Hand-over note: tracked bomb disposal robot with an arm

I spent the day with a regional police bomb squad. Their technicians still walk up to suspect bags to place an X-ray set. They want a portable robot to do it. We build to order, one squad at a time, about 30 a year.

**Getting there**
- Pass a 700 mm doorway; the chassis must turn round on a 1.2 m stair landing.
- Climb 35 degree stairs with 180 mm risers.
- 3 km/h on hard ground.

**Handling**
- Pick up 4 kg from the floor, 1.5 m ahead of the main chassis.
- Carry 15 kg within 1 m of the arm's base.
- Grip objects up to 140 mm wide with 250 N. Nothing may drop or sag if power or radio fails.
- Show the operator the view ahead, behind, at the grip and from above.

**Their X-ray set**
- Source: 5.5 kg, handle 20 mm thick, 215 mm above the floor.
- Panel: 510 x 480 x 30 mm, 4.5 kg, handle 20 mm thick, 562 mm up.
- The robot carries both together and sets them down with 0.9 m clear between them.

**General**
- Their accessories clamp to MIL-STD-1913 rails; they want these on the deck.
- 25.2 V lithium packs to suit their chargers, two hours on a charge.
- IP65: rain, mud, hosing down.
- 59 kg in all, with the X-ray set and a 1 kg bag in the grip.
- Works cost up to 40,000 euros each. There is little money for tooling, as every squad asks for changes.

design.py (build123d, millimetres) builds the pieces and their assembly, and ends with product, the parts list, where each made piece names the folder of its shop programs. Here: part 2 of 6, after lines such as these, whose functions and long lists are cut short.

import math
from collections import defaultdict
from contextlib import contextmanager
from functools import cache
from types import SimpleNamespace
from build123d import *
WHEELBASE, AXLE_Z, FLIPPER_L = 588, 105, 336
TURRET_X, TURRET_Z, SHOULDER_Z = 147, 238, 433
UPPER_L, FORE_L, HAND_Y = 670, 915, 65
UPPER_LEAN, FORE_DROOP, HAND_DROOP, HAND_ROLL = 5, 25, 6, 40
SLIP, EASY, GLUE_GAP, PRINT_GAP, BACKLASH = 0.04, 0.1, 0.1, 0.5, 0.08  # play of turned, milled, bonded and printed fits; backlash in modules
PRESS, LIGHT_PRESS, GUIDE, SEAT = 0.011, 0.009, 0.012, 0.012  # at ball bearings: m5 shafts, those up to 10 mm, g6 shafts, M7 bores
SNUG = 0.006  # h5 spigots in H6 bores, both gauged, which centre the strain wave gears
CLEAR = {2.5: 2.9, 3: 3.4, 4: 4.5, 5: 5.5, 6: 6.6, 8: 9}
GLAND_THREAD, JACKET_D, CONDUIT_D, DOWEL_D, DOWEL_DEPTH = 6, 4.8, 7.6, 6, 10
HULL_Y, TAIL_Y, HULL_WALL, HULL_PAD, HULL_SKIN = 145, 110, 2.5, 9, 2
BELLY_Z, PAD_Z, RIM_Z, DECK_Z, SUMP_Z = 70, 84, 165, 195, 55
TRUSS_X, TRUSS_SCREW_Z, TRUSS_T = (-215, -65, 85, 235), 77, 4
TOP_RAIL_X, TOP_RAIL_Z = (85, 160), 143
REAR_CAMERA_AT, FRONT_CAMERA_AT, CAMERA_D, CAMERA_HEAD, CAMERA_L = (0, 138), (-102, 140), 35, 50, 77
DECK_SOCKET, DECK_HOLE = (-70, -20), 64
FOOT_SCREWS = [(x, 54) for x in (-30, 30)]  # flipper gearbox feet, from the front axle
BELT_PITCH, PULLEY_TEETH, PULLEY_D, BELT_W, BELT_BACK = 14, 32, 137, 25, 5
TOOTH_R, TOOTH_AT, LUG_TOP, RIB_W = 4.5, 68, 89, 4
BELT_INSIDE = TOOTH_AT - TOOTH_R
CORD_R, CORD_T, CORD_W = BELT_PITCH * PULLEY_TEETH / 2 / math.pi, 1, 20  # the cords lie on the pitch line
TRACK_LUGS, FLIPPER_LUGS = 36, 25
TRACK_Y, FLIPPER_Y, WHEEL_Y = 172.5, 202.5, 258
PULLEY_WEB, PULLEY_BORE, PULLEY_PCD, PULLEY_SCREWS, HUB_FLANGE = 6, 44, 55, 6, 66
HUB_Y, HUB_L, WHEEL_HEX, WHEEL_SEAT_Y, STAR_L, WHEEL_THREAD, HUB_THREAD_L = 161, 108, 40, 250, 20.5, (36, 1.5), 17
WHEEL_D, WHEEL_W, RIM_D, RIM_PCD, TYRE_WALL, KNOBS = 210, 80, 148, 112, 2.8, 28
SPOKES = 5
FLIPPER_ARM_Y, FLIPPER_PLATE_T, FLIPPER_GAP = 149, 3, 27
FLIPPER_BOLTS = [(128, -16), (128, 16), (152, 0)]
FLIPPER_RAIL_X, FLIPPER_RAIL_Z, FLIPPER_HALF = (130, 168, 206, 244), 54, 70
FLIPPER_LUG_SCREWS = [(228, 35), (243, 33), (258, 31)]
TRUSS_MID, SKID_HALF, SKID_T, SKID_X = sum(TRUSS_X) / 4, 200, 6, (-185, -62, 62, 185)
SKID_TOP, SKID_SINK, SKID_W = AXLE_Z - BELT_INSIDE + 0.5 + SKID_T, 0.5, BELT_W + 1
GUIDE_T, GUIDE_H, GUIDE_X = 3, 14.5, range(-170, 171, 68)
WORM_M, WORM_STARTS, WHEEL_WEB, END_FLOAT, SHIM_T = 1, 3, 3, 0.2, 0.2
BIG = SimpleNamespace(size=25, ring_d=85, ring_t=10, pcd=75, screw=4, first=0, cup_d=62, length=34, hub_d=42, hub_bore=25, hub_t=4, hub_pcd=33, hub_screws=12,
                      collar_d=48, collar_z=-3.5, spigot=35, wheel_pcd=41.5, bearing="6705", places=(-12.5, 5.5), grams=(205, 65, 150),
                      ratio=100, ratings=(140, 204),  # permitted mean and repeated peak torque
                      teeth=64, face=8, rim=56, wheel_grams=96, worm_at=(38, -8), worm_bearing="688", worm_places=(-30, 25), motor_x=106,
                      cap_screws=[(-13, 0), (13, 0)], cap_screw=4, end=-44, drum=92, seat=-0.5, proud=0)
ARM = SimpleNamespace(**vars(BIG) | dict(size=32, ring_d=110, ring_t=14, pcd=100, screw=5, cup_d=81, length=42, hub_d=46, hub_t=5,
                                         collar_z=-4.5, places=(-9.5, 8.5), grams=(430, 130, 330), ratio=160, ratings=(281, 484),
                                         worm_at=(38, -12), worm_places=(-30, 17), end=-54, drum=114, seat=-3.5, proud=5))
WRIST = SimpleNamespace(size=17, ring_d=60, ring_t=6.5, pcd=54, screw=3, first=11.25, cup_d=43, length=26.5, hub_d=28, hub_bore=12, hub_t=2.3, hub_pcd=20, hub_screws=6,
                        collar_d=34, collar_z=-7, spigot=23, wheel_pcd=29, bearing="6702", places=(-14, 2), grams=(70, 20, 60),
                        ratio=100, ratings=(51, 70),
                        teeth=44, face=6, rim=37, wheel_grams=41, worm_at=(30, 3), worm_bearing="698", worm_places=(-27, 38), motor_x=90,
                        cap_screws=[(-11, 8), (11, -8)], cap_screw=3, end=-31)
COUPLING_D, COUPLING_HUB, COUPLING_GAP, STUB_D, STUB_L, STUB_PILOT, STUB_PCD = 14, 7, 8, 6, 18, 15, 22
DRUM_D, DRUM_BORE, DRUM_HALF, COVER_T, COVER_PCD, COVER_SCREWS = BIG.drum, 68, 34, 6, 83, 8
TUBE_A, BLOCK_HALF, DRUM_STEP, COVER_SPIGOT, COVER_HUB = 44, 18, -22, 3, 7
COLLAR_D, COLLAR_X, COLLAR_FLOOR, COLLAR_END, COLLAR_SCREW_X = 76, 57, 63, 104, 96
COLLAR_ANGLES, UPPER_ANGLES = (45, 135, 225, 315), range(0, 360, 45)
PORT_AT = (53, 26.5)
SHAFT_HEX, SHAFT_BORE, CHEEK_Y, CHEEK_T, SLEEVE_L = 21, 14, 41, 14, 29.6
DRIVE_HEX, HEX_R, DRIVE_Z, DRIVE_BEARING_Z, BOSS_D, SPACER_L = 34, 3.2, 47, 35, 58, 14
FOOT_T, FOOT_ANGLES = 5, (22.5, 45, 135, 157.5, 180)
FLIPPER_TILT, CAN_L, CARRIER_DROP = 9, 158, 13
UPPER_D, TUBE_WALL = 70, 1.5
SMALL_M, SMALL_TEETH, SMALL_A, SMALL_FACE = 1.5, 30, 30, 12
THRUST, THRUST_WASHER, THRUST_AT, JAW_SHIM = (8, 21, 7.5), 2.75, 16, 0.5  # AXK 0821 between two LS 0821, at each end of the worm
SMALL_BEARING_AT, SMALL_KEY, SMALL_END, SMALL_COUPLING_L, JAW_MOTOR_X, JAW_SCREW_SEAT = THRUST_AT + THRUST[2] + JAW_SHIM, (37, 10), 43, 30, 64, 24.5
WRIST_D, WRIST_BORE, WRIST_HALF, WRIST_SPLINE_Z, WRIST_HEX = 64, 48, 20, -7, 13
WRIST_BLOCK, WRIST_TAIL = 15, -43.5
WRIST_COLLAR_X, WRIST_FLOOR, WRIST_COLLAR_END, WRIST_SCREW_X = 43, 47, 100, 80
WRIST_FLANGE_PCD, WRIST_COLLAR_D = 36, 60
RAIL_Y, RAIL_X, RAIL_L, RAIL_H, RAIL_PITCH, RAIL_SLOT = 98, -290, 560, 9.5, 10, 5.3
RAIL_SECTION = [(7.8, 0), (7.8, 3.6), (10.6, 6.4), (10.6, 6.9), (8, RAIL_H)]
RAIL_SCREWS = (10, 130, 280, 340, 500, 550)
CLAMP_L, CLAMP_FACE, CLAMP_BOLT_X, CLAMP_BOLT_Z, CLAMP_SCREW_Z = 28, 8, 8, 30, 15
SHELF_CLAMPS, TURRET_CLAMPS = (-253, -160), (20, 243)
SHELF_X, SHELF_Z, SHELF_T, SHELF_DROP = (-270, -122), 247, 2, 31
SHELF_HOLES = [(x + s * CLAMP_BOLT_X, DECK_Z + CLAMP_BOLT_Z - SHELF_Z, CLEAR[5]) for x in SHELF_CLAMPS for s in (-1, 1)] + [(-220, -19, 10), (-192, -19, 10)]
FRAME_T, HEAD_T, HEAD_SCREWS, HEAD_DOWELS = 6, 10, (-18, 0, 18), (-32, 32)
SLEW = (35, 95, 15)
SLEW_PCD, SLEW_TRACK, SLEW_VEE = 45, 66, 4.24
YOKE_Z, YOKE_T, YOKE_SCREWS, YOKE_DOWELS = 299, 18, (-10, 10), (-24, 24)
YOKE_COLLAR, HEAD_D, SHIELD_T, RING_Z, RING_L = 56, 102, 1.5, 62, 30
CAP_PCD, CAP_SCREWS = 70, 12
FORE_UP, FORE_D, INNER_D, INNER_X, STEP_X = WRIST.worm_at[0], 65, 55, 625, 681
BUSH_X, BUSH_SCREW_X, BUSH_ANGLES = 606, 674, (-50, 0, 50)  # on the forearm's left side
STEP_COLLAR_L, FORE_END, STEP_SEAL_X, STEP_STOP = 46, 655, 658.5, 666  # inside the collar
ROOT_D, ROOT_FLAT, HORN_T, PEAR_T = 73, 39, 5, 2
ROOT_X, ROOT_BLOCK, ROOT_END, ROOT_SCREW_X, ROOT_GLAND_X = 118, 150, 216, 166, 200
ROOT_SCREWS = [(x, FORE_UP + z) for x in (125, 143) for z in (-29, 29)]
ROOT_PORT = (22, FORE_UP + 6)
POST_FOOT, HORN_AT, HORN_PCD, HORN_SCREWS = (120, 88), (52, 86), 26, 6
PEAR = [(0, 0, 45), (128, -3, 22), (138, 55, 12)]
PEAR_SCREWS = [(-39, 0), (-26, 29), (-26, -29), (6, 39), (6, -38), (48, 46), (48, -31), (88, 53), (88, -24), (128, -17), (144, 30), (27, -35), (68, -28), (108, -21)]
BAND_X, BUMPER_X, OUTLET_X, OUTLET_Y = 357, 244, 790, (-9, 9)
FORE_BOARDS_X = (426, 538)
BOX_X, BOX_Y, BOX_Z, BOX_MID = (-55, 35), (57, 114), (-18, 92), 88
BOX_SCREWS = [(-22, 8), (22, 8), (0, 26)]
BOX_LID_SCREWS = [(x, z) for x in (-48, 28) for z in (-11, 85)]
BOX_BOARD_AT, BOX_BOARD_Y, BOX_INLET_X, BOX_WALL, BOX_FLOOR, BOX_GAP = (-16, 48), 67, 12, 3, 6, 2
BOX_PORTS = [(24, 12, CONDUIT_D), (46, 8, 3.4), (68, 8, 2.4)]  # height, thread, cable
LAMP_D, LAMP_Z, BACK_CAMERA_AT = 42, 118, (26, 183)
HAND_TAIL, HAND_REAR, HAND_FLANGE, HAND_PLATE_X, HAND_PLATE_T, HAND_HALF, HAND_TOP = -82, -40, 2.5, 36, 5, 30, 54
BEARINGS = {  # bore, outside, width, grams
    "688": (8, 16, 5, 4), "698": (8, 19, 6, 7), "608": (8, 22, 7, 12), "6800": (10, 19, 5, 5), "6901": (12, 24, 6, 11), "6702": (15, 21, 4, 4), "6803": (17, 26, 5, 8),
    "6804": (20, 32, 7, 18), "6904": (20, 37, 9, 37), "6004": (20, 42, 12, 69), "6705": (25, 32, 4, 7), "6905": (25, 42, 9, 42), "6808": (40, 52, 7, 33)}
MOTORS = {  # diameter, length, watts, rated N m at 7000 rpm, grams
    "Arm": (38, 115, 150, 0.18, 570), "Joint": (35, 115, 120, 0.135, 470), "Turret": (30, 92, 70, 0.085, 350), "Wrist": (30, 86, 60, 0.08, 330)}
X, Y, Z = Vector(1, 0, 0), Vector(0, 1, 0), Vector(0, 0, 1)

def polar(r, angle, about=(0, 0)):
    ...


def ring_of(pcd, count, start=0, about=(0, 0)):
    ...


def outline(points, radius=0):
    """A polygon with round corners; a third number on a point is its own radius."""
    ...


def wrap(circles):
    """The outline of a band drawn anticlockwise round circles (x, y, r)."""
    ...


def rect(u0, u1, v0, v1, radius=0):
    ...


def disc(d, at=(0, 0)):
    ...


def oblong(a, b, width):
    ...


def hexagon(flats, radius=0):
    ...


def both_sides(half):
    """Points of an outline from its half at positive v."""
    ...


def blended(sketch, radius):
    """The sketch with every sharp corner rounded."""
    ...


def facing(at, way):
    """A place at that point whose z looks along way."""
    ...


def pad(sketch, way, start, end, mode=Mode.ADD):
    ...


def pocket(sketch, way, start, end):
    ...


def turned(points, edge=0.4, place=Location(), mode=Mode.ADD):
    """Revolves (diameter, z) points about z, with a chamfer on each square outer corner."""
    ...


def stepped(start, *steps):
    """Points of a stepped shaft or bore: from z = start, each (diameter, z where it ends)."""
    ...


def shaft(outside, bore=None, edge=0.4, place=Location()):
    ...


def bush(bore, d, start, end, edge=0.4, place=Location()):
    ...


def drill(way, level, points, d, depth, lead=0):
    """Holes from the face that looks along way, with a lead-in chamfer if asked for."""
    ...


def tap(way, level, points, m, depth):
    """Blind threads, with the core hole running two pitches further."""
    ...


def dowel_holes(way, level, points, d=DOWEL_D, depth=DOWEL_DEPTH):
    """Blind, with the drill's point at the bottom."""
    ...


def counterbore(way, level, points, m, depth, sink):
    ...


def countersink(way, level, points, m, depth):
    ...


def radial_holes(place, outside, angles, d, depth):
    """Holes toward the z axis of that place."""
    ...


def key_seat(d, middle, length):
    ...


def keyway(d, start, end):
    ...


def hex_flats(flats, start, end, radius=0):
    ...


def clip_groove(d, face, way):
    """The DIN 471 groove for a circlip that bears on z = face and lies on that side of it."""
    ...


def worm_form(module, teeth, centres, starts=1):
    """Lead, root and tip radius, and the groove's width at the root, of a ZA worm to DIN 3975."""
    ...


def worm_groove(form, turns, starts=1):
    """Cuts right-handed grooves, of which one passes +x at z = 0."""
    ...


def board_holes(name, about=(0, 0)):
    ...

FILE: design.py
def belt(centres, lugs):
    """An endless toothed belt round two pulleys, with a guide rib inside and lugs outside, moulded round its cords."""
    around = BELT_PITCH * PULLEY_TEETH
    length = 2 * centres + around

    def station(s):
        lap, s = divmod(s, length / 2)
        place = Pos(s, 0) if s <= centres else Pos(centres, 0) * Rot(0, 0, -360 * (s - centres) / around)
        return Pos(centres, 0) * Rot(0, 0, 180) * place if lap else place

    loop, cords = lambda r: oblong((0, 0), (centres, 0), 2 * r), make_cords(centres)
    lug = outline([(-9, PULLEY_D / 2 + 2), (9, PULLEY_D / 2 + 2), (6.5, LUG_TOP, 3), (-6.5, LUG_TOP, 3)])
    teeth = [station(k * BELT_PITCH) * disc(2 * TOOTH_R, (0, TOOTH_AT)) for k in range(round(length / BELT_PITCH))]
    with BuildPart() as band:
        pad(loop(PULLEY_D / 2 + BELT_BACK) - loop(PULLEY_D / 2) + teeth + [station(k * length / lugs) * lug for k in range(lugs)], Z, -BELT_W / 2, BELT_W / 2)
        pad(loop(PULLEY_D / 2 + 1) - loop(BELT_INSIDE + 0.3), Z, -RIB_W / 2, RIB_W / 2)
        add(cords, mode=Mode.SUBTRACT)
        for s in (-1, 1):  # left by the noses on which the cords lie in the mould
            pocket([station((k + 0.5) * BELT_PITCH) * rect(-1, 1, TOOTH_AT, CORD_R - CORD_T / 2) for k in range(0, len(teeth), 4) if k % (len(teeth) / 2) < centres / BELT_PITCH],
                   Z, s * RIB_W / 2, s * BELT_W / 2)
    return band.part


@cache
def make_track():
    return belt(WHEELBASE, TRACK_LUGS)


@cache
def make_flipper_belt():
    return belt(FLIPPER_L, FLIPPER_LUGS)


@cache
def make_track_frame():
    """A lattice that hangs from the hull's side, with a flange over the lower run; x counts from its middle."""
    tops = [x - TRUSS_MID for x in TRUSS_X]
    feet = [(a + b) / 2 for a, b in zip(tops, tops[1:])]
    z, chord, top = SKID_TOP, SKID_TOP + 12, TRUSS_SCREW_Z + 7
    section = outline([(0, top), (0, z, 2 * TRUSS_T), (35, z), (35, z + TRUSS_T), (TRUSS_T, z + TRUSS_T, TRUSS_T), (TRUSS_T, top)])
    with BuildPart() as frame:
        pad(section, X, tops[0] - 9, tops[-1] + 9)
        pocket([outline([(x - 66, top), (x, chord + 3, 8), (x + 66, top)]) for x in feet], Y, 0, TRUSS_T)
        pocket([outline([(x - 50, chord), (x + 50, chord), (x, TRUSS_SCREW_Z - 6, 8)], 1.5) for x in tops[1:-1]], Y, 0, TRUSS_T)
        pocket([outline([(s * SKID_HALF, z), (s * SKID_HALF, chord), (s * (tops[-1] + 9), top - 12), (s * (tops[-1] + 9), z)]) for s in (-1, 1)], Y, 0, 40)
        drill(Y, TRUSS_T, [(x, TRUSS_SCREW_Z) for x in tops], CLEAR[5], TRUSS_T)
        drill(Z, z + TRUSS_T, [(x, TRACK_Y - HULL_Y) for x in SKID_X], CLEAR[4], TRUSS_T)
    return frame.part


@cache
def make_track_skid():
    with BuildPart() as skid:
        pad(rect(-SKID_HALF, SKID_HALF, -SKID_W / 2, SKID_W / 2, 4), Z, 0, SKID_T)
        drill(-Z, 0, [(x, 0) for x in SKID_X], CLEAR[4], SKID_T, 2.23 + SKID_SINK)
        for s in (-1, 1):
            dowel_holes(s * Y, s * SKID_W / 2, [(x, SKID_T / 2) for x in GUIDE_X], 2.3, 10)
    return skid.part


@cache
def make_track_guide():
    """One on each edge of the skid keeps the loaded run in line in a turn; y = 0 is the skid's top."""
    end = SKID_HALF - 4
    with BuildPart() as guide:
        pad(outline([(-end, 0), (-end, -SKID_T), (20 - end, -GUIDE_H), (end - 20, -GUIDE_H), (end, -SKID_T), (end, 0)], 2), Z, 0, GUIDE_T)
        drill(Z, GUIDE_T, [(x, -SKID_T / 2) for x in GUIDE_X], 3.1, GUIDE_T)
    return guide.part


@cache
def make_top_rail():
    half, top = (TOP_RAIL_X[1] - TOP_RAIL_X[0]) / 2, AXLE_Z + BELT_INSIDE - 0.5 - TOP_RAIL_Z
    with BuildPart() as rail:
        pad(outline([(0, -7), (5, -7), (5, top - 6), (40, top - 6), (40, top), (0, top)]), X, -half - 9, half + 9)
        drill(Y, 5, [(-half, 0), (half, 0)], CLEAR[5], 5)
    return rail.part


@cache
def make_flipper_arm():
    rise = FLIPPER_Y - FLIPPER_GAP / 2 - FLIPPER_PLATE_T - FLIPPER_ARM_Y
    with BuildPart() as arm:
        pad(wrap([(0, 0, 21), (*FLIPPER_BOLTS[0], 8), (*FLIPPER_BOLTS[2], 8), (*FLIPPER_BOLTS[1], 8)]), Z, 0, 10)
        pad([disc(15, p) for p in FLIPPER_BOLTS], Z, 10, rise)
        pocket(oblong((38, 0), (100, 0), 26), Z, 3, 10)
        pocket(hexagon(SHAFT_HEX), Z, 0, 10)
        tap(Z, rise, FLIPPER_BOLTS, 6, 14)
    return arm.part


@cache
def make_flipper_plate():
    """Its edges stand beside the belt's teeth and guide them."""
    with BuildPart() as plate:
        pad(outline(both_sides([(114, FLIPPER_HALF, 6), (268, FLIPPER_HALF, 10), (292, 18, 12), (FLIPPER_L + 15, 15, 12)])), Z, 0, FLIPPER_PLATE_T)
        pocket(outline([(188, 0), (207, -32), (256, -24), (256, 24), (207, 32)], 4), Z, 0, FLIPPER_PLATE_T)
        pocket([outline([(142, s * 43), (199, s * 43), (176, s * 7)], 4) for s in (-1, 1)], Z, 0, FLIPPER_PLATE_T)
        pocket(oblong((FLIPPER_L - 4, 0), (FLIPPER_L + 2, 0), CLEAR[6]), Z, 0, FLIPPER_PLATE_T)  # tensions the belt
        drill(Z, FLIPPER_PLATE_T, [(276, 0)], 20, FLIPPER_PLATE_T)
        drill(Z, FLIPPER_PLATE_T, FLIPPER_BOLTS, CLEAR[6], FLIPPER_PLATE_T)
        drill(Z, FLIPPER_PLATE_T, [(x, s * FLIPPER_RAIL_Z) for x in FLIPPER_RAIL_X for s in (-1, 1)], CLEAR[4], FLIPPER_PLATE_T)
        drill(Z, FLIPPER_PLATE_T, [(x + k, s * (FLIPPER_RAIL_Z - 3)) for x in FLIPPER_RAIL_X[:-1] for k in (13, 25) for s in (-1, 1)], 8, FLIPPER_PLATE_T)
        drill(Z, FLIPPER_PLATE_T, both_sides(FLIPPER_LUG_SCREWS), 3.2, FLIPPER_PLATE_T)
    return plate.part


@cache
def make_flipper_rail():
    top, (first, _, last) = BELT_INSIDE - 0.5, FLIPPER_LUG_SCREWS
    lug = wrap([(*first, 4.5), (*last, 4.5), (FLIPPER_RAIL_X[-1], top - 6, 5.5)])  # steadies the plates beside the idler
    bosses = [disc(11, (x, FLIPPER_RAIL_Z)) for x in FLIPPER_RAIL_X[:-1]]
    with BuildPart() as rail:
        pad(blended(rect(FLIPPER_RAIL_X[0] - 30, FLIPPER_RAIL_X[-1] + 28, top - 7, top, 3) + bosses + lug, 7.5), Z, -FLIPPER_GAP / 2, FLIPPER_GAP / 2)
        drill(Z, FLIPPER_GAP / 2, [(x, FLIPPER_RAIL_Z) for x in FLIPPER_RAIL_X], CLEAR[4], FLIPPER_GAP)
        drill(Z, FLIPPER_GAP / 2, FLIPPER_LUG_SCREWS, 2.3, FLIPPER_GAP)
    return rail.part


def spacer(bore, d, length):
    with BuildPart() as ring:
        bush(bore, d, 0, length, 0.3 * (length > 5 and d - bore > 2.5))
    return ring.part


@cache
def make_flipper_spacer():
    return spacer(CLEAR[6], 14, FLIPPER_GAP)


@cache
def make_hub_spacer():
    return spacer(20.1, 23.5, HUB_Y - FLIPPER_ARM_Y - 10)


@cache
def make_idler_spacer():
    return spacer(12.1, 15, FLIPPER_GAP / 2 - 10.1)


@cache
def make_idler_hub():
    with BuildPart() as hub:
        shaft(stepped(-10, (32, -PULLEY_WEB / 2 - 6), (HUB_FLANGE, -PULLEY_WEB / 2), (PULLEY_BORE - SLIP, PULLEY_WEB / 2), (32, 10)),
              stepped(-10, (24 - SEAT, -4), (21, 4), (24 - SEAT, 10)))
        drill(Z, -PULLEY_WEB / 2, ring_of(PULLEY_PCD, PULLEY_SCREWS), 4, 6)
    return hub.part


@cache
def make_idler_axle():
    with BuildPart() as axle:
        shaft(stepped(-FLIPPER_GAP / 2, (12 - GUIDE, FLIPPER_GAP / 2)))
        for s in (-1, 1):
            tap(s * Z, s * FLIPPER_GAP / 2, [(0, 0)], 6, 9)
    return axle.part


@cache
def make_rim():
    half, web = WHEEL_W / 2 - 1, WHEEL_SEAT_Y - WHEEL_Y
    with BuildPart() as rim:
        shaft(stepped(-half, (RIM_D, half - 2), (RIM_D + 4, half)), stepped(-half, (RIM_D - 4, web - 4), (RIM_PCD - 12, web), (RIM_D - 4, half)))
        drill(Z, web, ring_of(RIM_PCD, SPOKES), 4, 4)
    return rim.part


@cache
def make_wheel_star():
    with BuildPart() as star:
        pad(outline([p for a in range(0, 360, 360 // SPOKES) for p in ((*polar(25, a - 36), 8), (*polar(66, a - 12), 5), (*polar(66, a + 12), 5))]), Z, 0, 4)
        pad(disc(50), Z, 4, STAR_L)
        pocket(hexagon(WHEEL_HEX, 6.5), Z, 0, STAR_L)
        drill(Z, 4, ring_of(RIM_PCD, SPOKES), CLEAR[4], 4)
    return star.part


@cache
def make_wheel_screw():
    """Turned by hand, it frees the wheel for driving on the tracks."""
    m, pitch = WHEEL_THREAD
    with BuildPart() as screw:
        turned(stepped(-12, (m, -2.5 * pitch), (m - 2.4, 0), (46, 5)) + [(0, 5), (0, 3), (30, 3), (30, -12)])
        pocket([disc(12, p) for p in ring_of(54, 6)], Z, 0, 5)
    return screw.part


def tyre_section(inset):
    bead, crown, half = RIM_D / 2, WHEEL_D / 2 - 6 - inset, WHEEL_W / 2 - inset
    return Plane.XZ * outline(both_sides([(bead, half - 3), (bead + 3, half - 3), (bead + 7, half, 4), (crown, half - 2, 15 - inset)])).face()


@cache
def make_tyre():
    with BuildPart() as tyre:
        revolve(tyre_section(0), Axis.Z)
        for row, (z, r, lean) in enumerate(((-33.5, 98, -48), (-17, 101, 0), (0, 101, 0), (17, 101, 0), (33.5, 98, 48))):
            with Locations(*[Rot(0, 0, 360 * (k + row % 2 / 2) / KNOBS) * Pos(r - abs(lean) / 24, 0, z) * Rot(0, -lean, 0) for k in range(KNOBS)]):
                Box(8, 10, 11)
        revolve(tyre_section(TYRE_WALL), Axis.Z, mode=Mode.SUBTRACT)
    return tyre.part


@cache
def make_tyre_foam():
    with BuildPart() as foam:
        revolve(tyre_section(TYRE_WALL), Axis.Z)
    return foam.part


# ---------------------------------------------------------------- deck fittings

def rail_section():
    return RAIL_SECTION + [(-y, z) for y, z in RAIL_SECTION[::-1]]


@cache
def make_deck_rail():  # MIL-STD-1913
    slots = [x for x in range(RAIL_PITCH // 2, RAIL_L, RAIL_PITCH) if min(abs(x - s) for s in RAIL_SCREWS) > RAIL_PITCH]
    with BuildPart() as rail:
        pad(outline(rail_section()), X, 0, RAIL_L)
        pocket([rect(x - RAIL_SLOT / 2, x + RAIL_SLOT / 2, -11, 11) for x in slots], Z, RAIL_H - 3, RAIL_H)
        counterbore(Z, RAIL_H, [(x, 0) for x in RAIL_SCREWS], 4, RAIL_H, 4.2)
    return rail.part


@cache
def make_rail_clamp():
    """Hooks under the MIL-STD-1913 dovetail. The jaw rocks on the heel above the screw, and so squeezes the rail."""
    section = [(-15, 2), (-8.4, 2), (-8.4, 4.2), (-11.8, 7.6, 1.6), (-11.8, 11.3, 1.6), (-8.2, 11.3, 1.6), (-8.2, RAIL_H), (10.4, RAIL_H), (10.4, 17.8),
               (11, 18.8), (11, 20), (CLAMP_FACE, 20), (CLAMP_FACE, 37), (0, 37), (0, 20, 3.5), (-15, 20, 3)]
    with BuildPart() as clamp:
        pad(outline(section), X, -CLAMP_L / 2, CLAMP_L / 2)
        drill(Y, CLAMP_FACE, [(s * CLAMP_BOLT_X, CLAMP_BOLT_Z) for s in (-1, 1)], 5, CLAMP_FACE)
        tap(Y, 11, [(0, CLAMP_SCREW_Z)], 5, 12)
    return clamp.part


@cache
def make_clamp_jaw():
    with BuildPart() as jaw:
        pad(outline([(8.4, 2), (17, 2, 2), (17, 20, 1), (11, 20), (11, 6.8, 3.5), (8.4, 4.2)]), X, -CLAMP_L / 2 + 2, CLAMP_L / 2 - 2)
        drill(Y, 17, [(0, CLAMP_SCREW_Z)], CLEAR[5], 6)
    return jaw.part


@cache
def make_shelf():
    y, t = RAIL_Y + CLAMP_FACE, SHELF_T
    section = [(-y - t, -SHELF_DROP), (-y, -SHELF_DROP), (-y, -t, t), (y, -t, t), (y, -SHELF_DROP), (y + t, -SHELF_DROP), (y + t, 0, 2 * t), (-y - t, 0, 2 * t)]
    with BuildPart() as shelf:
        pad(outline(section), X, *SHELF_X)
        for x, z, d in SHELF_HOLES:
            drill(Y, y + t, [(x, z)], d, 2 * (y + t))
    return shelf.part


# ---------------------------------------------------------------- large gearbox: cross shaft along z, strain wave gear toward +z, worm along x

def along_worm(at, x=0):
    """z along a worm or tube toward its motor, x away from the wheel."""
    return facing((x, *at), X)


def along_tube(x=0):
    return along_worm((TUBE_A, 0), x)


def spline_angles(gear):
    """Sixteen bolts hold a circular spline, less those that would meet the worm."""
    return [a for a in (gear.first + 22.5 * k for k in range(16)) if abs(polar(gear.pcd / 2, a)[1] - gear.worm_at[0]) > 11]


def spline_bolts(gear, angles=None):
    return [polar(gear.pcd / 2, a) for a in angles or spline_angles(gear)]


def hub_bolts(gear):
    return ring_of(gear.hub_pcd, gear.hub_screws, 180 / gear.hub_screws)


def coupling_x(gear):
    """Where the worm ends, flush with its half of the coupling."""
    return gear.motor_x - STUB_L - COUPLING_GAP


def worm_bore(gear, floor, tail):
    """Seat of the worm's bearings, the way to its motor, the threads for its cap, and a hole for the key of the coupling's set screw, which the tube shuts."""
    (y, z), (_, seat, width, _) = gear.worm_at, BEARINGS[gear.worm_bearing]
    drill(-X, gear.end, [(y, z)], seat, gear.worm_places[1] + width - gear.end, 0.5)
    drill(X, floor, [(y, z)], tail, floor - gear.worm_places[1] - width)
    tap(-X, gear.end, [(y + u, z + v) for u, v in gear.cap_screws], gear.cap_screw, 2.5 * gear.cap_screw - 0.5)
    drill(-Y, 0, [(coupling_x(gear) - COUPLING_HUB / 2, z)], CLEAR[3], y / 2)


def collar(d, centres, start, end):
    pocket(disc(d + 10, (centres, 0)) - disc(d, (centres, 0)), X, start - 1, start)
    pad(disc(d, (centres, 0)), X, start, end)


def housing_body(gear):
    back = TUBE_A + BLOCK_HALF
    neck = outline([(gear.end, 0), (30, 0), (30, 14), (COLLAR_X + 1, 14), (COLLAR_X + 1, back + 6), (COLLAR_X, back + 6), (COLLAR_X, back, 5.5), (gear.end, back)])
    pad(disc(DRUM_D), Z, -DRUM_HALF, DRUM_HALF)
    pad(neck + (rect(30, COLLAR_X, 9, 15) - oblong((50.8, 8.5), (COLLAR_X - 5.5, 8.5), 11)), Z, -BLOCK_HALF, BLOCK_HALF)
    collar(COLLAR_D, TUBE_A, COLLAR_X, COLLAR_END)


def housing_bores(gear):
    """The seats of the circular spline and of both covers are bored from the drive side, in one set-up."""
    drill(Z, DRUM_HALF, [(0, 0)], gear.ring_d, DRUM_HALF - gear.seat, 1)
    drill(-Z, -DRUM_HALF, [(0, 0)], DRUM_BORE, DRUM_HALF, 0.5)
    tap(Z, gear.seat, spline_bolts(gear), gear.screw, gear.screw + 7)
    tap(-Z, -DRUM_HALF, ring_of(COVER_PCD, COVER_SCREWS, FLIPPER_TILT), 4, 11)
    drill(X, COLLAR_END, [(TUBE_A, 0)], UPPER_D + GLUE_GAP, COLLAR_END - COLLAR_FLOOR, 0.5)
    worm_bore(gear, COLLAR_FLOOR, 12.5)
    radial_holes(along_tube(COLLAR_SCREW_X), COLLAR_D, UPPER_ANGLES, CLEAR[5], 5)


@cache
def make_gear_housing():
    with BuildPart() as housing:
        housing_body(BIG)
        housing_bores(BIG)
        drill(X, COLLAR_FLOOR, [(52, 8)], 15, 90)  # these two lighten the block
        drill(X, COLLAR_FLOOR, [(54, -9)], 13, 90)
    return housing.part


@cache
def make_arm_housing():
    """Its drum is wider round the circular spline, and webs blend it into the collar."""
    face = [(COLLAR_X, 0), (COLLAR_X, 28), (COLLAR_X + 1, 28), (COLLAR_X + 1, 48), (COLLAR_X, 48)]
    on_drum = lambda angle: polar(ARM.drum / 2 - 0.1, angle)
    with BuildPart() as housing:
        housing_body(ARM)
        pad(disc(ARM.drum), Z, DRUM_STEP, DRUM_HALF)
        pad(outline([(0, 0), *face, (COLLAR_X, 18.5, 5.5), on_drum(40)]), Z, 0, DRUM_HALF)
        pad(outline([(ARM.end, 0), *face, (COLLAR_X, 41, 5.5), (35.2, 45, 8.5), on_drum(57), on_drum(105), (ARM.end, 46)]), Z, DRUM_STEP, 0)
        pad(outline([(0, 0), (ARM.end, 25), (ARM.end, 18.5, 8.5), on_drum(166)]), Z, DRUM_STEP, BLOCK_HALF)
        housing_bores(ARM)
        drill(X, COLLAR_FLOOR, [(PORT_AT[0], s * PORT_AT[1]) for s in (-1, 1)], 12, COLLAR_FLOOR - COLLAR_X)  # M12 x 1.5 cable entries
    return housing.part


def cover_hub():
    """The spigot, bearing seat and seal bore of the cover on the idle side; z = 0 lies on the housing."""
    _, seat, width, _ = BEARINGS["6905"]
    shaft(stepped(-COVER_HUB, (48, -COVER_SPIGOT), (DRUM_BORE - SNUG, 0.5)), edge=0)
    drill(-Z, -COVER_HUB, [(0, 0)], seat - SEAT, width, 0.4)
    drill(Z, COVER_T, [(0, 0)], 35, COVER_T, 0.4)


@cache
def make_gear_cover():
    with BuildPart() as cover:
        shaft(stepped(0, (DRUM_D, COVER_T)))
        cover_hub()
        counterbore(Z, COVER_T, ring_of(COVER_PCD, COVER_SCREWS), 4, COVER_T, 4)
    return cover.part


def drive_cover(gear):
    """Clamps the circular spline on its seat, and carries the cross shaft's large bearing."""
    start, face, pilot, waist = gear.seat + gear.ring_t, DRUM_HALF + COVER_T, gear.ring_d - SNUG, gear.ring_d - 3
    bearing, end = DRIVE_BEARING_Z + gear.proud, DRIVE_Z + gear.proud - 1
    with BuildPart() as cover:
        shaft(stepped(start, (pilot, start + 3), (waist, 25), (pilot, 28), (waist, 31), (pilot, DRUM_HALF + END_FLOAT), (gear.drum, face), (BOSS_D - SLIP, end)),
              stepped(start, (gear.cup_d + 6, min(bearing - 1, face - 5)), (52, bearing + 7), (50, end)))
        counterbore(Z, face, spline_bolts(gear), gear.screw, face - start, gear.screw)
    return cover.part


@cache
def make_drive_cover():
    return drive_cover(BIG)


@cache
def make_arm_drive_cover():
    return drive_cover(ARM)


def gearbox_feet(face):
    """z counts from the end of the drum."""
    sole = PAD_Z - AXLE_Z
    for x, z in FOOT_SCREWS:
        pad(rect(x - 8, x + 8, sole, sole + 13), Z, face, z - DRUM_HALF + 7)
        drill(Y, sole + 13, [(x, z - DRUM_HALF)], CLEAR[5], 13)


@cache
def make_gear_foot():
    with BuildPart() as foot:
        pad(disc(DRUM_D), Z, 0, COVER_T)
        cover_hub()
        gearbox_feet(COVER_T)
        counterbore(Z, COVER_T, ring_of(COVER_PCD, COVER_SCREWS), 4, COVER_T, 4)
    return foot.part


@cache
def make_drive_foot():  # an arch over the drive cover's boss
    face = COVER_T + FOOT_T
    with BuildPart() as foot:
        pad(disc(DRUM_D) & rect(-DRUM_D, DRUM_D, PAD_Z - AXLE_Z, DRUM_D), Z, COVER_T, face)
        gearbox_feet(face)
        pocket(disc(BOSS_D + EASY), Z, COVER_T, DRIVE_Z - DRUM_HALF)
        drill(Z, face, spline_bolts(BIG, [a - FLIPPER_TILT for a in FOOT_ANGLES]), CLEAR[4], FOOT_T)
    return foot.part


@cache
def make_turret_head():
    reach = RAIL_Y + CLAMP_FACE
    with BuildPart() as head:
        pad(disc(HEAD_D) + rect(-40, 40, -reach, reach), Z, 0, HEAD_T)
        fillet(head.edges().filter_by(Axis.Z).filter_by(lambda e: 20 < abs(e.center().Y) < 40), 12)
        pad(disc(HEAD_D), Z, HEAD_T, HEAD_T + 13)
        drill(Z, HEAD_T + 13, [(0, 0)], SLEW[1], 13, 0.5)
        drill(Z, HEAD_T, [(0, 0)], 72, 4)
        pocket([rect(-33, 33, s * 55, s * 86, 7.5) for s in (-1, 1)], Z, 0, HEAD_T - 2.5)
        cover_hub()
        drill(Z, HEAD_T, ring_of(COVER_PCD, COVER_SCREWS, -FLIPPER_TILT), CLEAR[4], HEAD_T)
        for s in (-1, 1):
            tap(s * Y, s * reach, [(x, HEAD_T / 2) for x in HEAD_SCREWS], 5, 15.5)
            dowel_holes(s * Y, s * reach, [(x, HEAD_T / 2) for x in HEAD_DOWELS])
    return head.part


def cross_shaft(gear):  # the flexspline is bolted to its shoulder
    start, end, face = -CHEEK_Y - CHEEK_T, CHEEK_Y + CHEEK_T + gear.proud, gear.seat + gear.length + SHIM_T
    with BuildPart() as cross:
        shaft(stepped(start, (25 - GUIDE, face), (gear.hub_d, DRIVE_BEARING_Z + gear.proud), (40 + PRESS, end)), stepped(start, (SHAFT_BORE, end)))
        clip_groove(25, clip_z(gear), 1)
        hex_flats(SHAFT_HEX, -CHEEK_Y, start)
        hex_flats(DRIVE_HEX, DRIVE_Z + gear.proud, end, HEX_R)
        tap(-Z, face, hub_bolts(gear), 4, 9)
    return cross.part


@cache
def make_cross_shaft():
    return cross_shaft(BIG)


@cache
def make_arm_cross_shaft():
    return cross_shaft(ARM)


def clip_z(gear):
    """Where the row of spacers and inner rings on the cross shaft ends."""
    return gear.seat + gear.places[1] + BEARINGS[gear.bearing][2] + SPACER_L + END_FLOAT


@cache
def make_wave_spacer():
    return spacer(25.1, 27.1, SPACER_L)


def input_worm_sizes(gear):
    """Journals of 8 mm, the thread between them, and the tail for the coupling. The shoulders pass through the wheel's throat."""
    form = _, root, tip, _ = worm_form(WORM_M, gear.teeth, gear.worm_at[0], WORM_STARTS)
    (near, far), width, neck, shoulder = gear.worm_places, BEARINGS[gear.worm_bearing][2], 2 * root - 0.3, 9.8
    return form, stepped(near, (8 + LIGHT_PRESS, near + width), (shoulder, near + width + 2), (neck, -8), (2 * tip, 8), (neck, far - 4), (shoulder, far),
                         (8 + LIGHT_PRESS, far + width), (STUB_D - GUIDE, coupling_x(gear)))


def input_worm(gear):
    form, steps = input_worm_sizes(gear)
    with BuildPart() as worm:
        shaft(steps)
        worm_groove(form, 2, WORM_STARTS)
    return worm.part


@cache
def make_worm():
    return input_worm(BIG)


@cache
def make_arm_worm():
    return input_worm(ARM)


SMALL_WORM = worm_form(SMALL_M, SMALL_TEETH, SMALL_A)
SMALL_WORM_STEPS = stepped(0.5 - SMALL_BEARING_AT - BEARINGS["608"][2], (8 - GUIDE, -THRUST_AT), (11, -11), (2 * SMALL_WORM[2], 11), (11, THRUST_AT), (8 - GUIDE, SMALL_END))


@cache
def make_small_worm():
    with BuildPart() as worm:
        shaft(SMALL_WORM_STEPS)
        key_seat(8, *SMALL_KEY)
        worm_groove(SMALL_WORM, 3)
    return worm.part


@cache
def make_small_coupling():
    with BuildPart() as sleeve:
        shaft(stepped(0, (12.2, 1), (14, SMALL_COUPLING_L)), stepped(0, (8, SMALL_COUPLING_L)))
        keyway(8, 0, SMALL_COUPLING_L)
    return sleeve.part


def worm_cap(gear, plan):
    """The worm's axis is z, and the spigot points along it. Deep-groove bearings need no setting: it leaves them a little float."""
    seat, reach = BEARINGS[gear.worm_bearing][1], gear.worm_places[0] - END_FLOAT - gear.end
    with BuildPart() as cap:
        pad(plan, Z, -4, 0)
        pad(disc(seat - EASY), Z, 0, reach)
        drill(Z, reach, [(0, 0)], seat - 3, reach - 1)
        drill(Z, 0, gear.cap_screws, CLEAR[gear.cap_screw], 4)
    return cap.part


@cache
def make_worm_cap():
    return worm_cap(BIG, rect(-18, 18, -10, 10, 3))


@cache
def make_arm_worm_cap():
    return worm_cap(ARM, outline([(-18, -10), (8, -10), (18, -6), (18, 10), (-18, 10)], 3))


@cache
def make_wrist_worm_cap():
    return worm_cap(WRIST, Pos(0, -WRIST.worm_at[1]) * rect(-WRIST_BLOCK, WRIST_BLOCK, -WRIST_BLOCK, WRIST_BLOCK, 3))


def motor_cup(d, at, screws, angles, m):
    """Holds a motor in a tube, and is the nut for the collar's screws; z = 0 is the motor's face."""
    shaft(stepped(-STUB_L, (d, 0)), stepped(-STUB_L, (round(d - 11), -4), (0, 0)))
    drill(Z, 0, [at], STUB_PILOT, 4, 0.3)
    drill(Z, 0, ring_of(STUB_PCD, 4, 45, at), CLEAR[3], 4)
    radial_holes(Pos(0, 0, screws), d, angles, m, 7)


def motor_at(gear):
    """The motor's place in its tube."""
    return gear.worm_at[0] - TUBE_A, gear.worm_at[1]


def motor_sleeve(gear):
    x, y = PORT_AT[0] - TUBE_A, PORT_AT[1]
    with BuildPart() as sleeve:
        motor_cup(UPPER_D - 2 * TUBE_WALL - GLUE_GAP, motor_at(gear), COLLAR_SCREW_X - gear.motor_x, UPPER_ANGLES, 5)
        if gear is ARM:
            pocket([oblong((x, s * y), (1.4 * x, 1.4 * s * y), 9) for s in (-1, 1)], Z, -STUB_L, 0)  # cable ways
    return sleeve.part


@cache
def make_motor_sleeve():
    return motor_sleeve(BIG)


@cache
def make_arm_motor_sleeve():
    return motor_sleeve(ARM)


def tube(d, length, wall=TUBE_WALL):
    """Precision tube, drawn over a mandrel to h9 and H9."""
    pad(disc(d) - disc(d - 2 * wall), Z, 0, length)


@cache
def make_upper_tube():
    length, inset = UPPER_L - 2 * COLLAR_FLOOR, COLLAR_SCREW_X - COLLAR_FLOOR
    with BuildPart() as arm:
        tube(UPPER_D, length)
        for z in (inset, length - inset):
            radial_holes(Pos(0, 0, z), UPPER_D, UPPER_ANGLES, CLEAR[5], 4)
    return arm.part


@cache
def make_stub_tube():
    with BuildPart() as stub:
        tube(UPPER_D, COLLAR_END - COLLAR_FLOOR + 2)
        radial_holes(Pos(0, 0, COLLAR_SCREW_X - COLLAR_FLOOR), UPPER_D, UPPER_ANGLES, CLEAR[5], 4)
    return stub.part


@cache
def make_motor_can():
    mouth = COLLAR_END - COLLAR_FLOOR
    with BuildPart() as can:
        shaft(stepped(0, (UPPER_D, mouth + 22)) + stepped(mouth + 44, (56, CAN_L - 28), (54.8, CAN_L - 24), (56, CAN_L - 4)) + [(48, CAN_L)],  # the seam and bevel of its end cap
              stepped(0, (UPPER_D - 2 * TUBE_WALL, mouth + 21)) + [(52, mouth + 43), (52, CAN_L - 6), (0, CAN_L - 6), (0, CAN_L)])
        drill(Z, CAN_L, [(0, 0)], 12, 6)
        radial_holes(Pos(0, 0, COLLAR_SCREW_X - COLLAR_FLOOR), UPPER_D, UPPER_ANGLES, CLEAR[5], 4)
    return can.part

def board_carrier(bore, half, boards, ends):
    """A tray for axis boards that slides into a tube, with those openings in its end walls."""
    with BuildPart() as carrier:
        pad(disc(bore - PRINT_GAP) & rect(-bore, bore, -CARRIER_DROP - 6, -CARRIER_DROP - 4), X, -half, half)
        pad(rect(-1.5, 1.5, 0.3 - bore / 2, -CARRIER_DROP - 5), X, -half, half)
        for s, openings in zip((-1, 1), ends):
            pad(disc(bore - PRINT_GAP) - openings, X, s * half, s * (half + 8))
        posts = [p for x in boards for p in board_holes("Axis board", (x, 0))]
        pad([disc(7, p) for p in posts], Z, -CARRIER_DROP - 8.5, -CARRIER_DROP)
        drill(Z, -CARRIER_DROP, posts, 2.3, 8.5)
    return carrier.part


@cache
def make_upper_carrier():
    """It sits on the end caps of both motors, and the bus passes over them."""
    up, aside = motor_at(ARM)
    ends = [[disc(32.3, (s * aside, up)), oblong((-12, 20), (12, 20), 14)] for s in (-1, 1)]
    return board_carrier(UPPER_D - 2 * TUBE_WALL, UPPER_L / 2 - ARM.motor_x - MOTORS["Arm"][1], [0], ends)


@cache
def make_fore_carrier():
    bore, middle = FORE_D - 2 * TUBE_WALL, sum(FORE_BOARDS_X) / 2
    return board_carrier(bore, BUSH_X - 8 - middle, [x - middle for x in FORE_BOARDS_X], [disc(bore - 6), disc(bore - 12)])


# ---------------------------------------------------------------- turret, yoke and forearm

@cache
def make_turret_frame():
    rear, front, low, top = TURRET_CLAMPS[0] - 16, TURRET_CLAMPS[1] + 16, DECK_Z + 21, TURRET_Z + DRUM_HALF + 16
    with BuildPart() as frame:
        pad(outline([(rear, low), (44, low), (56, low + 11), (208, low + 11), (220, low), (front, low), (front, 252), (216, top), (104, top), (62, 244), (rear, 244)], 5), Z,
            0, FRAME_T)
        pocket(outline([(188, 279), (212, 279), (247, 249), (222, 249)], 3), Z, 0, FRAME_T)
        pocket(outline([(84, 239), (196, 239), (172, 262), (106, 262)], 4), Z, 0, FRAME_T)
        drill(Z, FRAME_T, [(x + s * CLAMP_BOLT_X, DECK_Z + CLAMP_BOLT_Z) for x in TURRET_CLAMPS for s in (-1, 1)]
              + [(TURRET_X + x, TURRET_Z + DRUM_HALF + HEAD_T / 2) for x in HEAD_SCREWS], CLEAR[5], FRAME_T)
        drill(Z, FRAME_T, [(TURRET_X + x, TURRET_Z + DRUM_HALF + HEAD_T / 2) for x in HEAD_DOWELS], DOWEL_D, FRAME_T)
    return frame.part


@cache
def make_turret_seal():  # closed-cell foam, squeezed by a third
    with BuildPart() as seal:
        pad(disc(DRUM_D) - disc(DECK_HOLE + 2), Z, 0, 4.5)
    return seal.part


@cache
def make_slip_ring_cup():  # holds the turret's slip ring under the drive cover
    with BuildPart() as cup:
        shaft(stepped(DRUM_HALF + COVER_T, (DECK_HOLE - 2, RING_Z - 3), (26, RING_Z)), stepped(DRUM_HALF + COVER_T, (BOSS_D + 0.3, RING_Z - 5), (20.3, RING_Z)), edge=0)
    return cup.part


@cache
def make_turret_shield():
    """A roof over the slewing bearing."""
    with BuildPart() as shield:
        shaft(stepped(-11, (HEAD_D + 5, 0)), stepped(-11, (HEAD_D + 2, -SHIELD_T), (YOKE_COLLAR + GLUE_GAP, 0)))
    return shield.part


@cache
def make_yoke_base():
    spigot = TURRET_Z + CHEEK_Y - YOKE_Z
    with BuildPart() as base:
        pad(rect(-31, 31, -CHEEK_Y, CHEEK_Y, 2), Z, 0, YOKE_T)
        shaft(stepped(spigot, (SLEW[0] - SLIP, -2), (YOKE_COLLAR, 0)), edge=0)
        pocket(hexagon(SHAFT_HEX), Z, spigot, YOKE_T)
        counterbore(Z, YOKE_T, ring_of(SLEW_PCD, 8, 22.5), 4, YOKE_T + 2, 5)
        for s in (-1, 1):
            tap(s * Y, s * CHEEK_Y, [(x, YOKE_T / 2) for x in YOKE_SCREWS], 8, 11)
            dowel_holes(s * Y, s * CHEEK_Y, [(x, YOKE_T / 2) for x in YOKE_DOWELS])
    return base.part


def hub_thickness(driven):
    return CHEEK_T + ARM.proud * driven


def cheek_hub(driven):
    """A cheek takes the cross shaft's large hexagon, over the drive cover's boss, or its small one."""
    if driven:
        pad(disc(BOSS_D + 3), Z, CHEEK_T, hub_thickness(driven))
        pocket(disc(BOSS_D + 2), Z, 0, DRIVE_Z + ARM.proud - CHEEK_Y)
    else:
        pocket(disc(62) - disc(34), Z, 3, CHEEK_T)
    pocket(hexagon(DRIVE_HEX, HEX_R) if driven else hexagon(SHAFT_HEX), Z, 0, hub_thickness(driven))


def yoke_cheek(driven):
    foot = YOKE_Z - SHOULDER_Z
    with BuildPart() as cheek:
        pad(outline([(-28, foot, 4), (28, foot, 4), (45, foot + 24, 10), (45, 45, 44.9), (-45, 45, 44.9), (-45, foot + 24, 10)]), Z, 0, CHEEK_T)
        pocket(outline([(-16, foot + 22), (16, foot + 22), (31, foot + 40), (31, -44), (-31, -44)], 8), Z, 0, CHEEK_T)
        cheek_hub(driven)
        counterbore(Z, CHEEK_T, [(x, foot + YOKE_T / 2) for x in YOKE_SCREWS], 8, CHEEK_T, 7)
        drill(Z, CHEEK_T, [(x, foot + YOKE_T / 2) for x in YOKE_DOWELS], DOWEL_D, CHEEK_T)
        tap(Z, CHEEK_T, ring_of(CAP_PCD, CAP_SCREWS), 3, 7)
    return cheek.part


@cache
def make_yoke_cheek():
    return yoke_cheek(False)


@cache
def make_yoke_drive_cheek():
    return yoke_cheek(True)


@cache
def make_cable_guard():
    """Shuts the window of the left cheek, where the shoulder's cable runs."""
    foot = YOKE_Z - SHOULDER_Z
    with BuildPart() as guard:
        pad(outline([(-20, foot + 17), (20, foot + 17), (39, foot + 38), (39, -45), (-39, -45), (-39, foot + 38)], 4), Z, 0, 1.5)
    return guard.part


@cache
def make_shoulder_cap():
    with BuildPart() as cap:
        turned([(62, 0), (89, 0), (89, 7), (85, 9), (0, 9), (0, 7), (62, 7)])
        counterbore(Z, 9, ring_of(CAP_PCD, CAP_SCREWS), 3, 9, 2.5)
    return cap.part


def box_screws():
    """Where the junction box is screwed on, in the forearm's coordinates."""
    return [polar(math.hypot(x, z), math.degrees(math.atan2(z, x)) + FORE_DROOP) for x, z in BOX_SCREWS]


def elbow_cheek(driven):
    thick = hub_thickness(driven)
    pad(wrap(PEAR + [(*POST_FOOT, 20), (*HORN_AT, 19)]), Z, 0, HORN_T)
    pad(wrap(PEAR), Z, HORN_T, thick)
    pocket(wrap([(43, -19, 8), (109, -7, 8), (109, 44, 8), (43, 32, 8)]), Z, 1.5, thick)
    cheek_hub(driven)
    counterbore(Z, thick, ROOT_SCREWS, 6, thick, thick - CHEEK_T + 7)
    tap(Z, thick, PEAR_SCREWS, 3, 7.5)
    drill(Z, HORN_T, ring_of(HORN_PCD, HORN_SCREWS, 0, POST_FOOT), CLEAR[4], HORN_T)
    drill(Z, HORN_T, ring_of(HORN_PCD, HORN_SCREWS, 0, HORN_AT), 4, HORN_T)


@cache
def make_right_elbow_cheek():
    with BuildPart() as cheek:
        elbow_cheek(False)
    return cheek.part


@cache
def make_left_elbow_cheek():
    with BuildPart() as cheek:
        elbow_cheek(True)
        drill(Z, hub_thickness(True), box_screws(), 4, CHEEK_T)
        mirror(about=Plane.XY, mode=Mode.REPLACE)
    return cheek.part


@cache
def make_right_cheek_cover():
    with BuildPart() as cover:
        pad(wrap(PEAR), Z, 0, PEAR_T)
        countersink(Z, PEAR_T, PEAR_SCREWS, 3, PEAR_T)
    return cover.part


@cache
def make_left_cheek_cover():
    with BuildPart() as cover:
        add(make_right_cheek_cover())
        drill(Z, PEAR_T, box_screws(), CLEAR[4], PEAR_T)
        mirror(about=Plane.XY, mode=Mode.REPLACE)
    return cover.part


@cache
def make_horn_plate():
    """Covers an unused accessory seat."""
    with BuildPart() as plate:
        pad(disc(36), Z, 0, 3)
        drill(Z, 3, ring_of(HORN_PCD, HORN_SCREWS), CLEAR[4], 3)
    return plate.part


def along_forearm(x):
    return facing((x, 0, FORE_UP), X)


@cache
def make_forearm_root():
    with BuildPart() as root:
        pad(rect(-CHEEK_Y, CHEEK_Y, FORE_UP - 37, FORE_UP + 37, 2), X, ROOT_X, ROOT_BLOCK)
        pad(wrap([(0, FORE_UP, ROOT_D / 2), (ROOT_FLAT - 3, FORE_UP - 8, 3), (ROOT_FLAT - 3, FORE_UP + 8, 3)]), X, ROOT_BLOCK, ROOT_END)
        drill(X, ROOT_END, [(0, FORE_UP)], FORE_D + GLUE_GAP, ROOT_END - ROOT_BLOCK, 0.5)
        drill(X, ROOT_BLOCK, [(0, FORE_UP)], FORE_D - 2 * TUBE_WALL, ROOT_BLOCK - ROOT_X - GLAND_THREAD)
        drill(-X, ROOT_X, [ROOT_PORT], 12, GLAND_THREAD)  # M12 x 1.5
        drill(Y, ROOT_FLAT, [(ROOT_GLAND_X, FORE_UP)], 12, 8)
        radial_holes(along_forearm(ROOT_SCREW_X), ROOT_D + 1, COLLAR_ANGLES, CLEAR[4], 6)
        for s in (-1, 1):
            tap(s * Y, s * CHEEK_Y, ROOT_SCREWS, 6, 11)
    return root.part


@cache
def make_root_ring():  # the nut inside the tube for the root's screws
    d = FORE_D - 2 * TUBE_WALL - EASY
    with BuildPart() as ring:
        bush(52, d, -6, 6)
        radial_holes(Location(), d, COLLAR_ANGLES, 4, 6)
    return ring.part


@cache
def make_fore_tube():
    with BuildPart() as arm:
        tube(FORE_D, FORE_END - ROOT_BLOCK)
        radial_holes(Pos(0, 0, ROOT_SCREW_X - ROOT_BLOCK), FORE_D, COLLAR_ANGLES, CLEAR[4], 4)
        radial_holes(Pos(0, 0, ROOT_GLAND_X - ROOT_BLOCK), FORE_D, [0], 13, 4)
        radial_holes(Pos(0, 0, BUMPER_X - ROOT_BLOCK), FORE_D, [270], 8, 4)
    return arm.part


@cache
def make_inner_tube():
    with BuildPart() as arm:
        tube(INNER_D, FORE_L - WRIST_FLOOR - INNER_X)
        radial_holes(Pos(0, 0, FORE_L - WRIST_SCREW_X - INNER_X), INNER_D, COLLAR_ANGLES, CLEAR[4], 4)
        radial_holes(Pos(0, 0, OUTLET_X - INNER_X), INNER_D, [270], 25, 8)
    return arm.part


@cache
def make_step_bush():
    """Bonded to the inner tube, but only screwed and sealed in the collar: wrist, hand and their drivers draw out as one. z counts from the elbow."""
    d = FORE_D - 2 * TUBE_WALL
    with BuildPart() as step:
        shaft(stepped(BUSH_X, (d - EASY, BUSH_X + 8), (d - 3, FORE_END - 8), (d - EASY, STEP_SEAL_X - 1.5), (d - 3, STEP_SEAL_X + 1.5), (d - EASY, STEP_STOP), (FORE_D, STEP_X)),
              stepped(BUSH_X, (50, INNER_X), (INNER_D + GLUE_GAP, STEP_X)))
        radial_holes(Pos(0, 0, BUSH_SCREW_X), FORE_D, BUSH_ANGLES, 4, 7)
    return step.part


@cache
def make_step_collar():
    """Bonded on the fore tube's end. The O-ring passes clear of its screw holes, and a 20 degree cone leads it into a turned land."""
    d, start = FORE_D - 2 * TUBE_WALL, STEP_X - STEP_COLLAR_L
    with BuildPart() as sleeve:
        shaft(stepped(start, (FORE_D + 4, STEP_X)),
              stepped(start, (FORE_D + GLUE_GAP, FORE_END), (d, STEP_STOP - 2.75)) + [(d + 2, STEP_STOP)] + stepped(STEP_STOP, (FORE_D + EASY, STEP_X)))
        radial_holes(Pos(0, 0, BUSH_SCREW_X), FORE_D + 4, BUSH_ANGLES, CLEAR[4], 4)
    return sleeve.part


@cache
def make_forearm_band():
    """A collar with a short accessory rail on top."""
    with BuildPart() as band:
        pad(wrap([(0, 0, 35.5), (9, 39, 1.5), (-9, 39, 1.5)]), Z, -22, 22)
        drill(Z, 22, [(0, 0)], FORE_D + GLUE_GAP, 44, 0.5)
        pocket([rect(-20, 20, z - RAIL_SLOT / 2, z + RAIL_SLOT / 2) for z in (-15, -5, 5, 15)], Y, 37.5, 41)
    return band.part


def outlet_port(y):
    return facing((15, y, -INNER_D / 2 - 12), (1, 0, -1))


@cache
def make_cable_outlet():
    """A hood, bonded under the forearm, with the glands of the hand's two cables; the tube's axis is x."""
    r = INNER_D / 2
    with BuildPart() as hood:
        pad(outline([(-22, 11 - r), (-22, -r - 2), (6, -r - 21), (24, -r - 3), (24, 11 - r)]), Y, -21, 21)
        pocket(outline([(-18, 11 - r), (-18, -r - 1.5), (5.5, -r - 17.25), (21, -r - 1.75), (21, 11 - r)]), Y, -18, 18)
        pocket(disc(INNER_D + GLUE_GAP), X, -22, 24)
        with Locations(*[outlet_port(y) for y in OUTLET_Y]):
            Cylinder(12.3 / 2, 7, mode=Mode.SUBTRACT)
    return hood.part


def box_room():
    (x0, x1), (z0, z1) = BOX_X, BOX_Z
    return rect(x0 + BOX_WALL, x1 - BOX_WALL, z0 + BOX_WALL, z1 - BOX_WALL) - [rect(x - 6, x + 6, z - 6, z + 6, 2) for x, z in BOX_LID_SCREWS]


@cache
def make_junction_box():
    (x0, x1), (y0, y1), (z0, z1), wall = BOX_X, BOX_Y, BOX_Z, BOX_WALL
    with BuildPart() as box:
        pad(rect(x0, x1, z0, z1, 10), Y, y0, y1 - BOX_GAP)
        pad([disc(6.5, p) for p in BOX_LID_SCREWS], Y, y0, y1)  # stops for the lid
        pad(disc(44, (-30, 68)) - disc(36, (-30, 68)), Y, y0 - 8, y0)  # guard of the spare port
        pad(disc(48, (BOX_MID, LAMP_Z)), X, -16, 80)
        pad(rect(-12, 28, BOX_MID - 10, BOX_MID + 10), Z, z1 - 1, LAMP_Z)
        pad(disc(15, (62, BOX_MID)), Z, LAMP_Z, BACK_CAMERA_AT[1])
        pad(disc(CAMERA_D + 5, (BOX_MID, BACK_CAMERA_AT[1])), X, BACK_CAMERA_AT[0], 76)
        pocket(disc(LAMP_D + 0.3, (BOX_MID, LAMP_Z)), X, -16, 80)
        pocket(disc(CAMERA_D + 0.3, (BOX_MID, BACK_CAMERA_AT[1])), X, BACK_CAMERA_AT[0], 76)
        pocket(box_room(), Y, y0 + wall, y1)
        pad(rect(x0 + wall, x1 - wall, z0 + wall, 38), Y, y0, y0 + BOX_FLOOR)
        posts = board_holes("Junction board", BOX_BOARD_AT)
        pad([disc(7, p) for p in posts], Y, y0 + wall, BOX_BOARD_Y)
        drill(Y, BOX_BOARD_Y, posts, 2.3, 8.5)
        drill(Y, y1, BOX_LID_SCREWS, 2.3, 9)
        drill(-Y, y0, BOX_SCREWS, CLEAR[4], BOX_FLOOR)
        for z, m, _ in BOX_PORTS:
            drill(X, x1, [(BOX_MID, z)], m + 0.3, wall)
        drill(-Z, z0, [(BOX_INLET_X, BOX_MID)], 12.3, wall)
    return box.part


@cache
def make_junction_gasket():  # closed-cell foam, squeezed by a third
    with BuildPart() as gasket:
        pad(rect(*BOX_X, *BOX_Z, 10) - box_room() - [disc(7, p) for p in BOX_LID_SCREWS], Z, 0, 1.5 * BOX_GAP)
    return gasket.part


@cache
def make_junction_lid():
    with BuildPart() as lid:
        pad(rect(*BOX_X, *BOX_Z, 10), Z, 0, 1.5)
        drill(Z, 1.5, BOX_LID_SCREWS, 3.2, 1.5)
    return lid.part


# ---------------------------------------------------------------- wrist and hand

@cache
def make_wrist_housing():
    back, top, side = FORE_UP + WRIST_BLOCK, FORE_UP + WRIST_COLLAR_D / 2, -WRIST_COLLAR_D / 2
    neck = outline([(WRIST.end, 0), (20, 0), (20, 7), (WRIST_COLLAR_X + 1, 7), (WRIST_COLLAR_X + 1, back + 6), (WRIST_COLLAR_X, back + 6), (WRIST_COLLAR_X, back, 5.5),
                    (WRIST.end, back)])
    with BuildPart() as housing:
        pad(disc(WRIST_D), Z, -WRIST_HALF, WRIST_HALF)
        pad(neck + (rect(20, WRIST_COLLAR_X, 2, 8) - oblong((37, 1.5), (WRIST_COLLAR_X - 5.5, 1.5), 11)), Z, -WRIST_BLOCK, WRIST_BLOCK)
        collar(WRIST_COLLAR_D, FORE_UP, WRIST_COLLAR_X, WRIST_COLLAR_END)
        pad(wrap([(FORE_UP, 0, WRIST_COLLAR_D / 2), (top + 3.5, -5, 1.5), (top + 3.5, 5, 1.5)]), X, WRIST_COLLAR_X, WRIST_COLLAR_END)  # a short accessory rail
        pad(wrap([(FORE_UP, 0, WRIST_COLLAR_D / 2), (FORE_UP - 5, side - 3.5, 1.5), (FORE_UP + 5, side - 3.5, 1.5)]), X, WRIST_COLLAR_X, WRIST_COLLAR_END)  # and one on the right
        slots = [rect(x - RAIL_SLOT / 2, x + RAIL_SLOT / 2, -20, top) for x in range(WRIST_COLLAR_X + 8, WRIST_COLLAR_END - 5, RAIL_PITCH)]
        pocket(slots, Y, top + 2, top + 6)
        pocket(slots, Z, side - 6, side - 2)
        drill(Z, WRIST_HALF, [(0, 0)], WRIST_BORE, 2 * WRIST_HALF, 0.4)
        drill(-Z, -WRIST_HALF, [(0, 0)], WRIST.ring_d, WRIST_HALF + WRIST_SPLINE_Z, 0.4)
        drill(Z, WRIST_HALF, spline_bolts(WRIST), CLEAR[3], 2 * WRIST_HALF)
        drill(X, WRIST_COLLAR_END, [(FORE_UP, 0)], INNER_D + GLUE_GAP, WRIST_COLLAR_END - WRIST_FLOOR, 0.5)
        worm_bore(WRIST, WRIST_FLOOR, 16)
        radial_holes(along_worm((FORE_UP, 0), WRIST_SCREW_X), WRIST_COLLAR_D, COLLAR_ANGLES, CLEAR[4], 5)
    return housing.part


@cache
def make_wrist_cover():
    with BuildPart() as cover:
        shaft(stepped(-7, (WRIST_BORE - SNUG, 0), (WRIST_D, 6)), stepped(-7, (37, 2), (32, 6)))
        drill(Z, 6, spline_bolts(WRIST), 3, 6)
    return cover.part


@cache
def make_wrist_cap():
    """Clamps the circular spline, houses the flexspline and carries the shaft's tail; z counts from the spline's seat."""
    face, tail = WRIST_HALF + WRIST_SPLINE_Z, WRIST_SPLINE_Z - WRIST_TAIL
    with BuildPart() as cap:
        turned(stepped(WRIST.ring_t, (WRIST.ring_d - SNUG, face + END_FLOAT), (WRIST_D, face + 5), (48, tail - 0.5)) + [(42, tail + 2.5), (0, tail + 2.5), (0, tail + 1)]
               + stepped(WRIST.ring_t, (45, tail - 5), (19, tail + END_FLOAT), (16, tail + 1))[::-1])
        drill(Z, face + 5, spline_bolts(WRIST), CLEAR[3], face + 5 - WRIST.ring_t)
    return cap.part


def wrist_hub_ends():
    """From the seat of the circular spline: the hub's nose at the wave generator's bearing, and its face under the flexspline."""
    return WRIST.places[1] + BEARINGS[WRIST.bearing][2] + END_FLOAT, WRIST.length - WRIST.hub_t - SHIM_T


@cache
def make_wrist_shaft():
    face, (nose, seat) = HAND_Y - HAND_HALF, (WRIST_SPLINE_Z - z for z in wrist_hub_ends())
    with BuildPart() as stub:
        shaft(stepped(WRIST_TAIL, (10 + LIGHT_PRESS, WRIST_TAIL + 5), (WRIST.hub_bore - GUIDE, seat), (15 - GUIDE, WRIST_SPLINE_Z - WRIST.places[0]), (16.5, 10), (20 + PRESS, 22),
                      (24, 27), (46, face), (20 - SLIP, face + 3)))
        hex_flats(WRIST_HEX, seat, nose)
        clip_groove(20, WRIST_HALF - 7, -1)
        counterbore(-Z, 27, ring_of(WRIST_FLANGE_PCD, 6), 4, face - 27, 4)
    return stub.part


@cache
def make_wrist_hub():  # inside the flexspline, which is bolted to it
    nose, seat = wrist_hub_ends()
    with BuildPart() as hub:
        shaft(stepped(nose, (16.8, nose + 1), (20, seat - 12), (WRIST.hub_d, seat)), edge=0.2)
        pocket(hexagon(WRIST_HEX), Z, nose, seat)
        tap(Z, seat, hub_bolts(WRIST), 4, 9)
    return hub.part


@cache
def make_wrist_worm():
    return input_worm(WRIST)


@cache
def make_wrist_sleeve():
    with BuildPart() as sleeve:
        motor_cup(INNER_D - 2 * TUBE_WALL - GLUE_GAP, (0, WRIST.worm_at[1]), WRIST_SCREW_X - WRIST.motor_x, COLLAR_ANGLES, 4)
    return sleeve.part


def hand_section():
    return rect(-HAND_HALF, HAND_HALF, -HAND_HALF, HAND_TOP, 9)
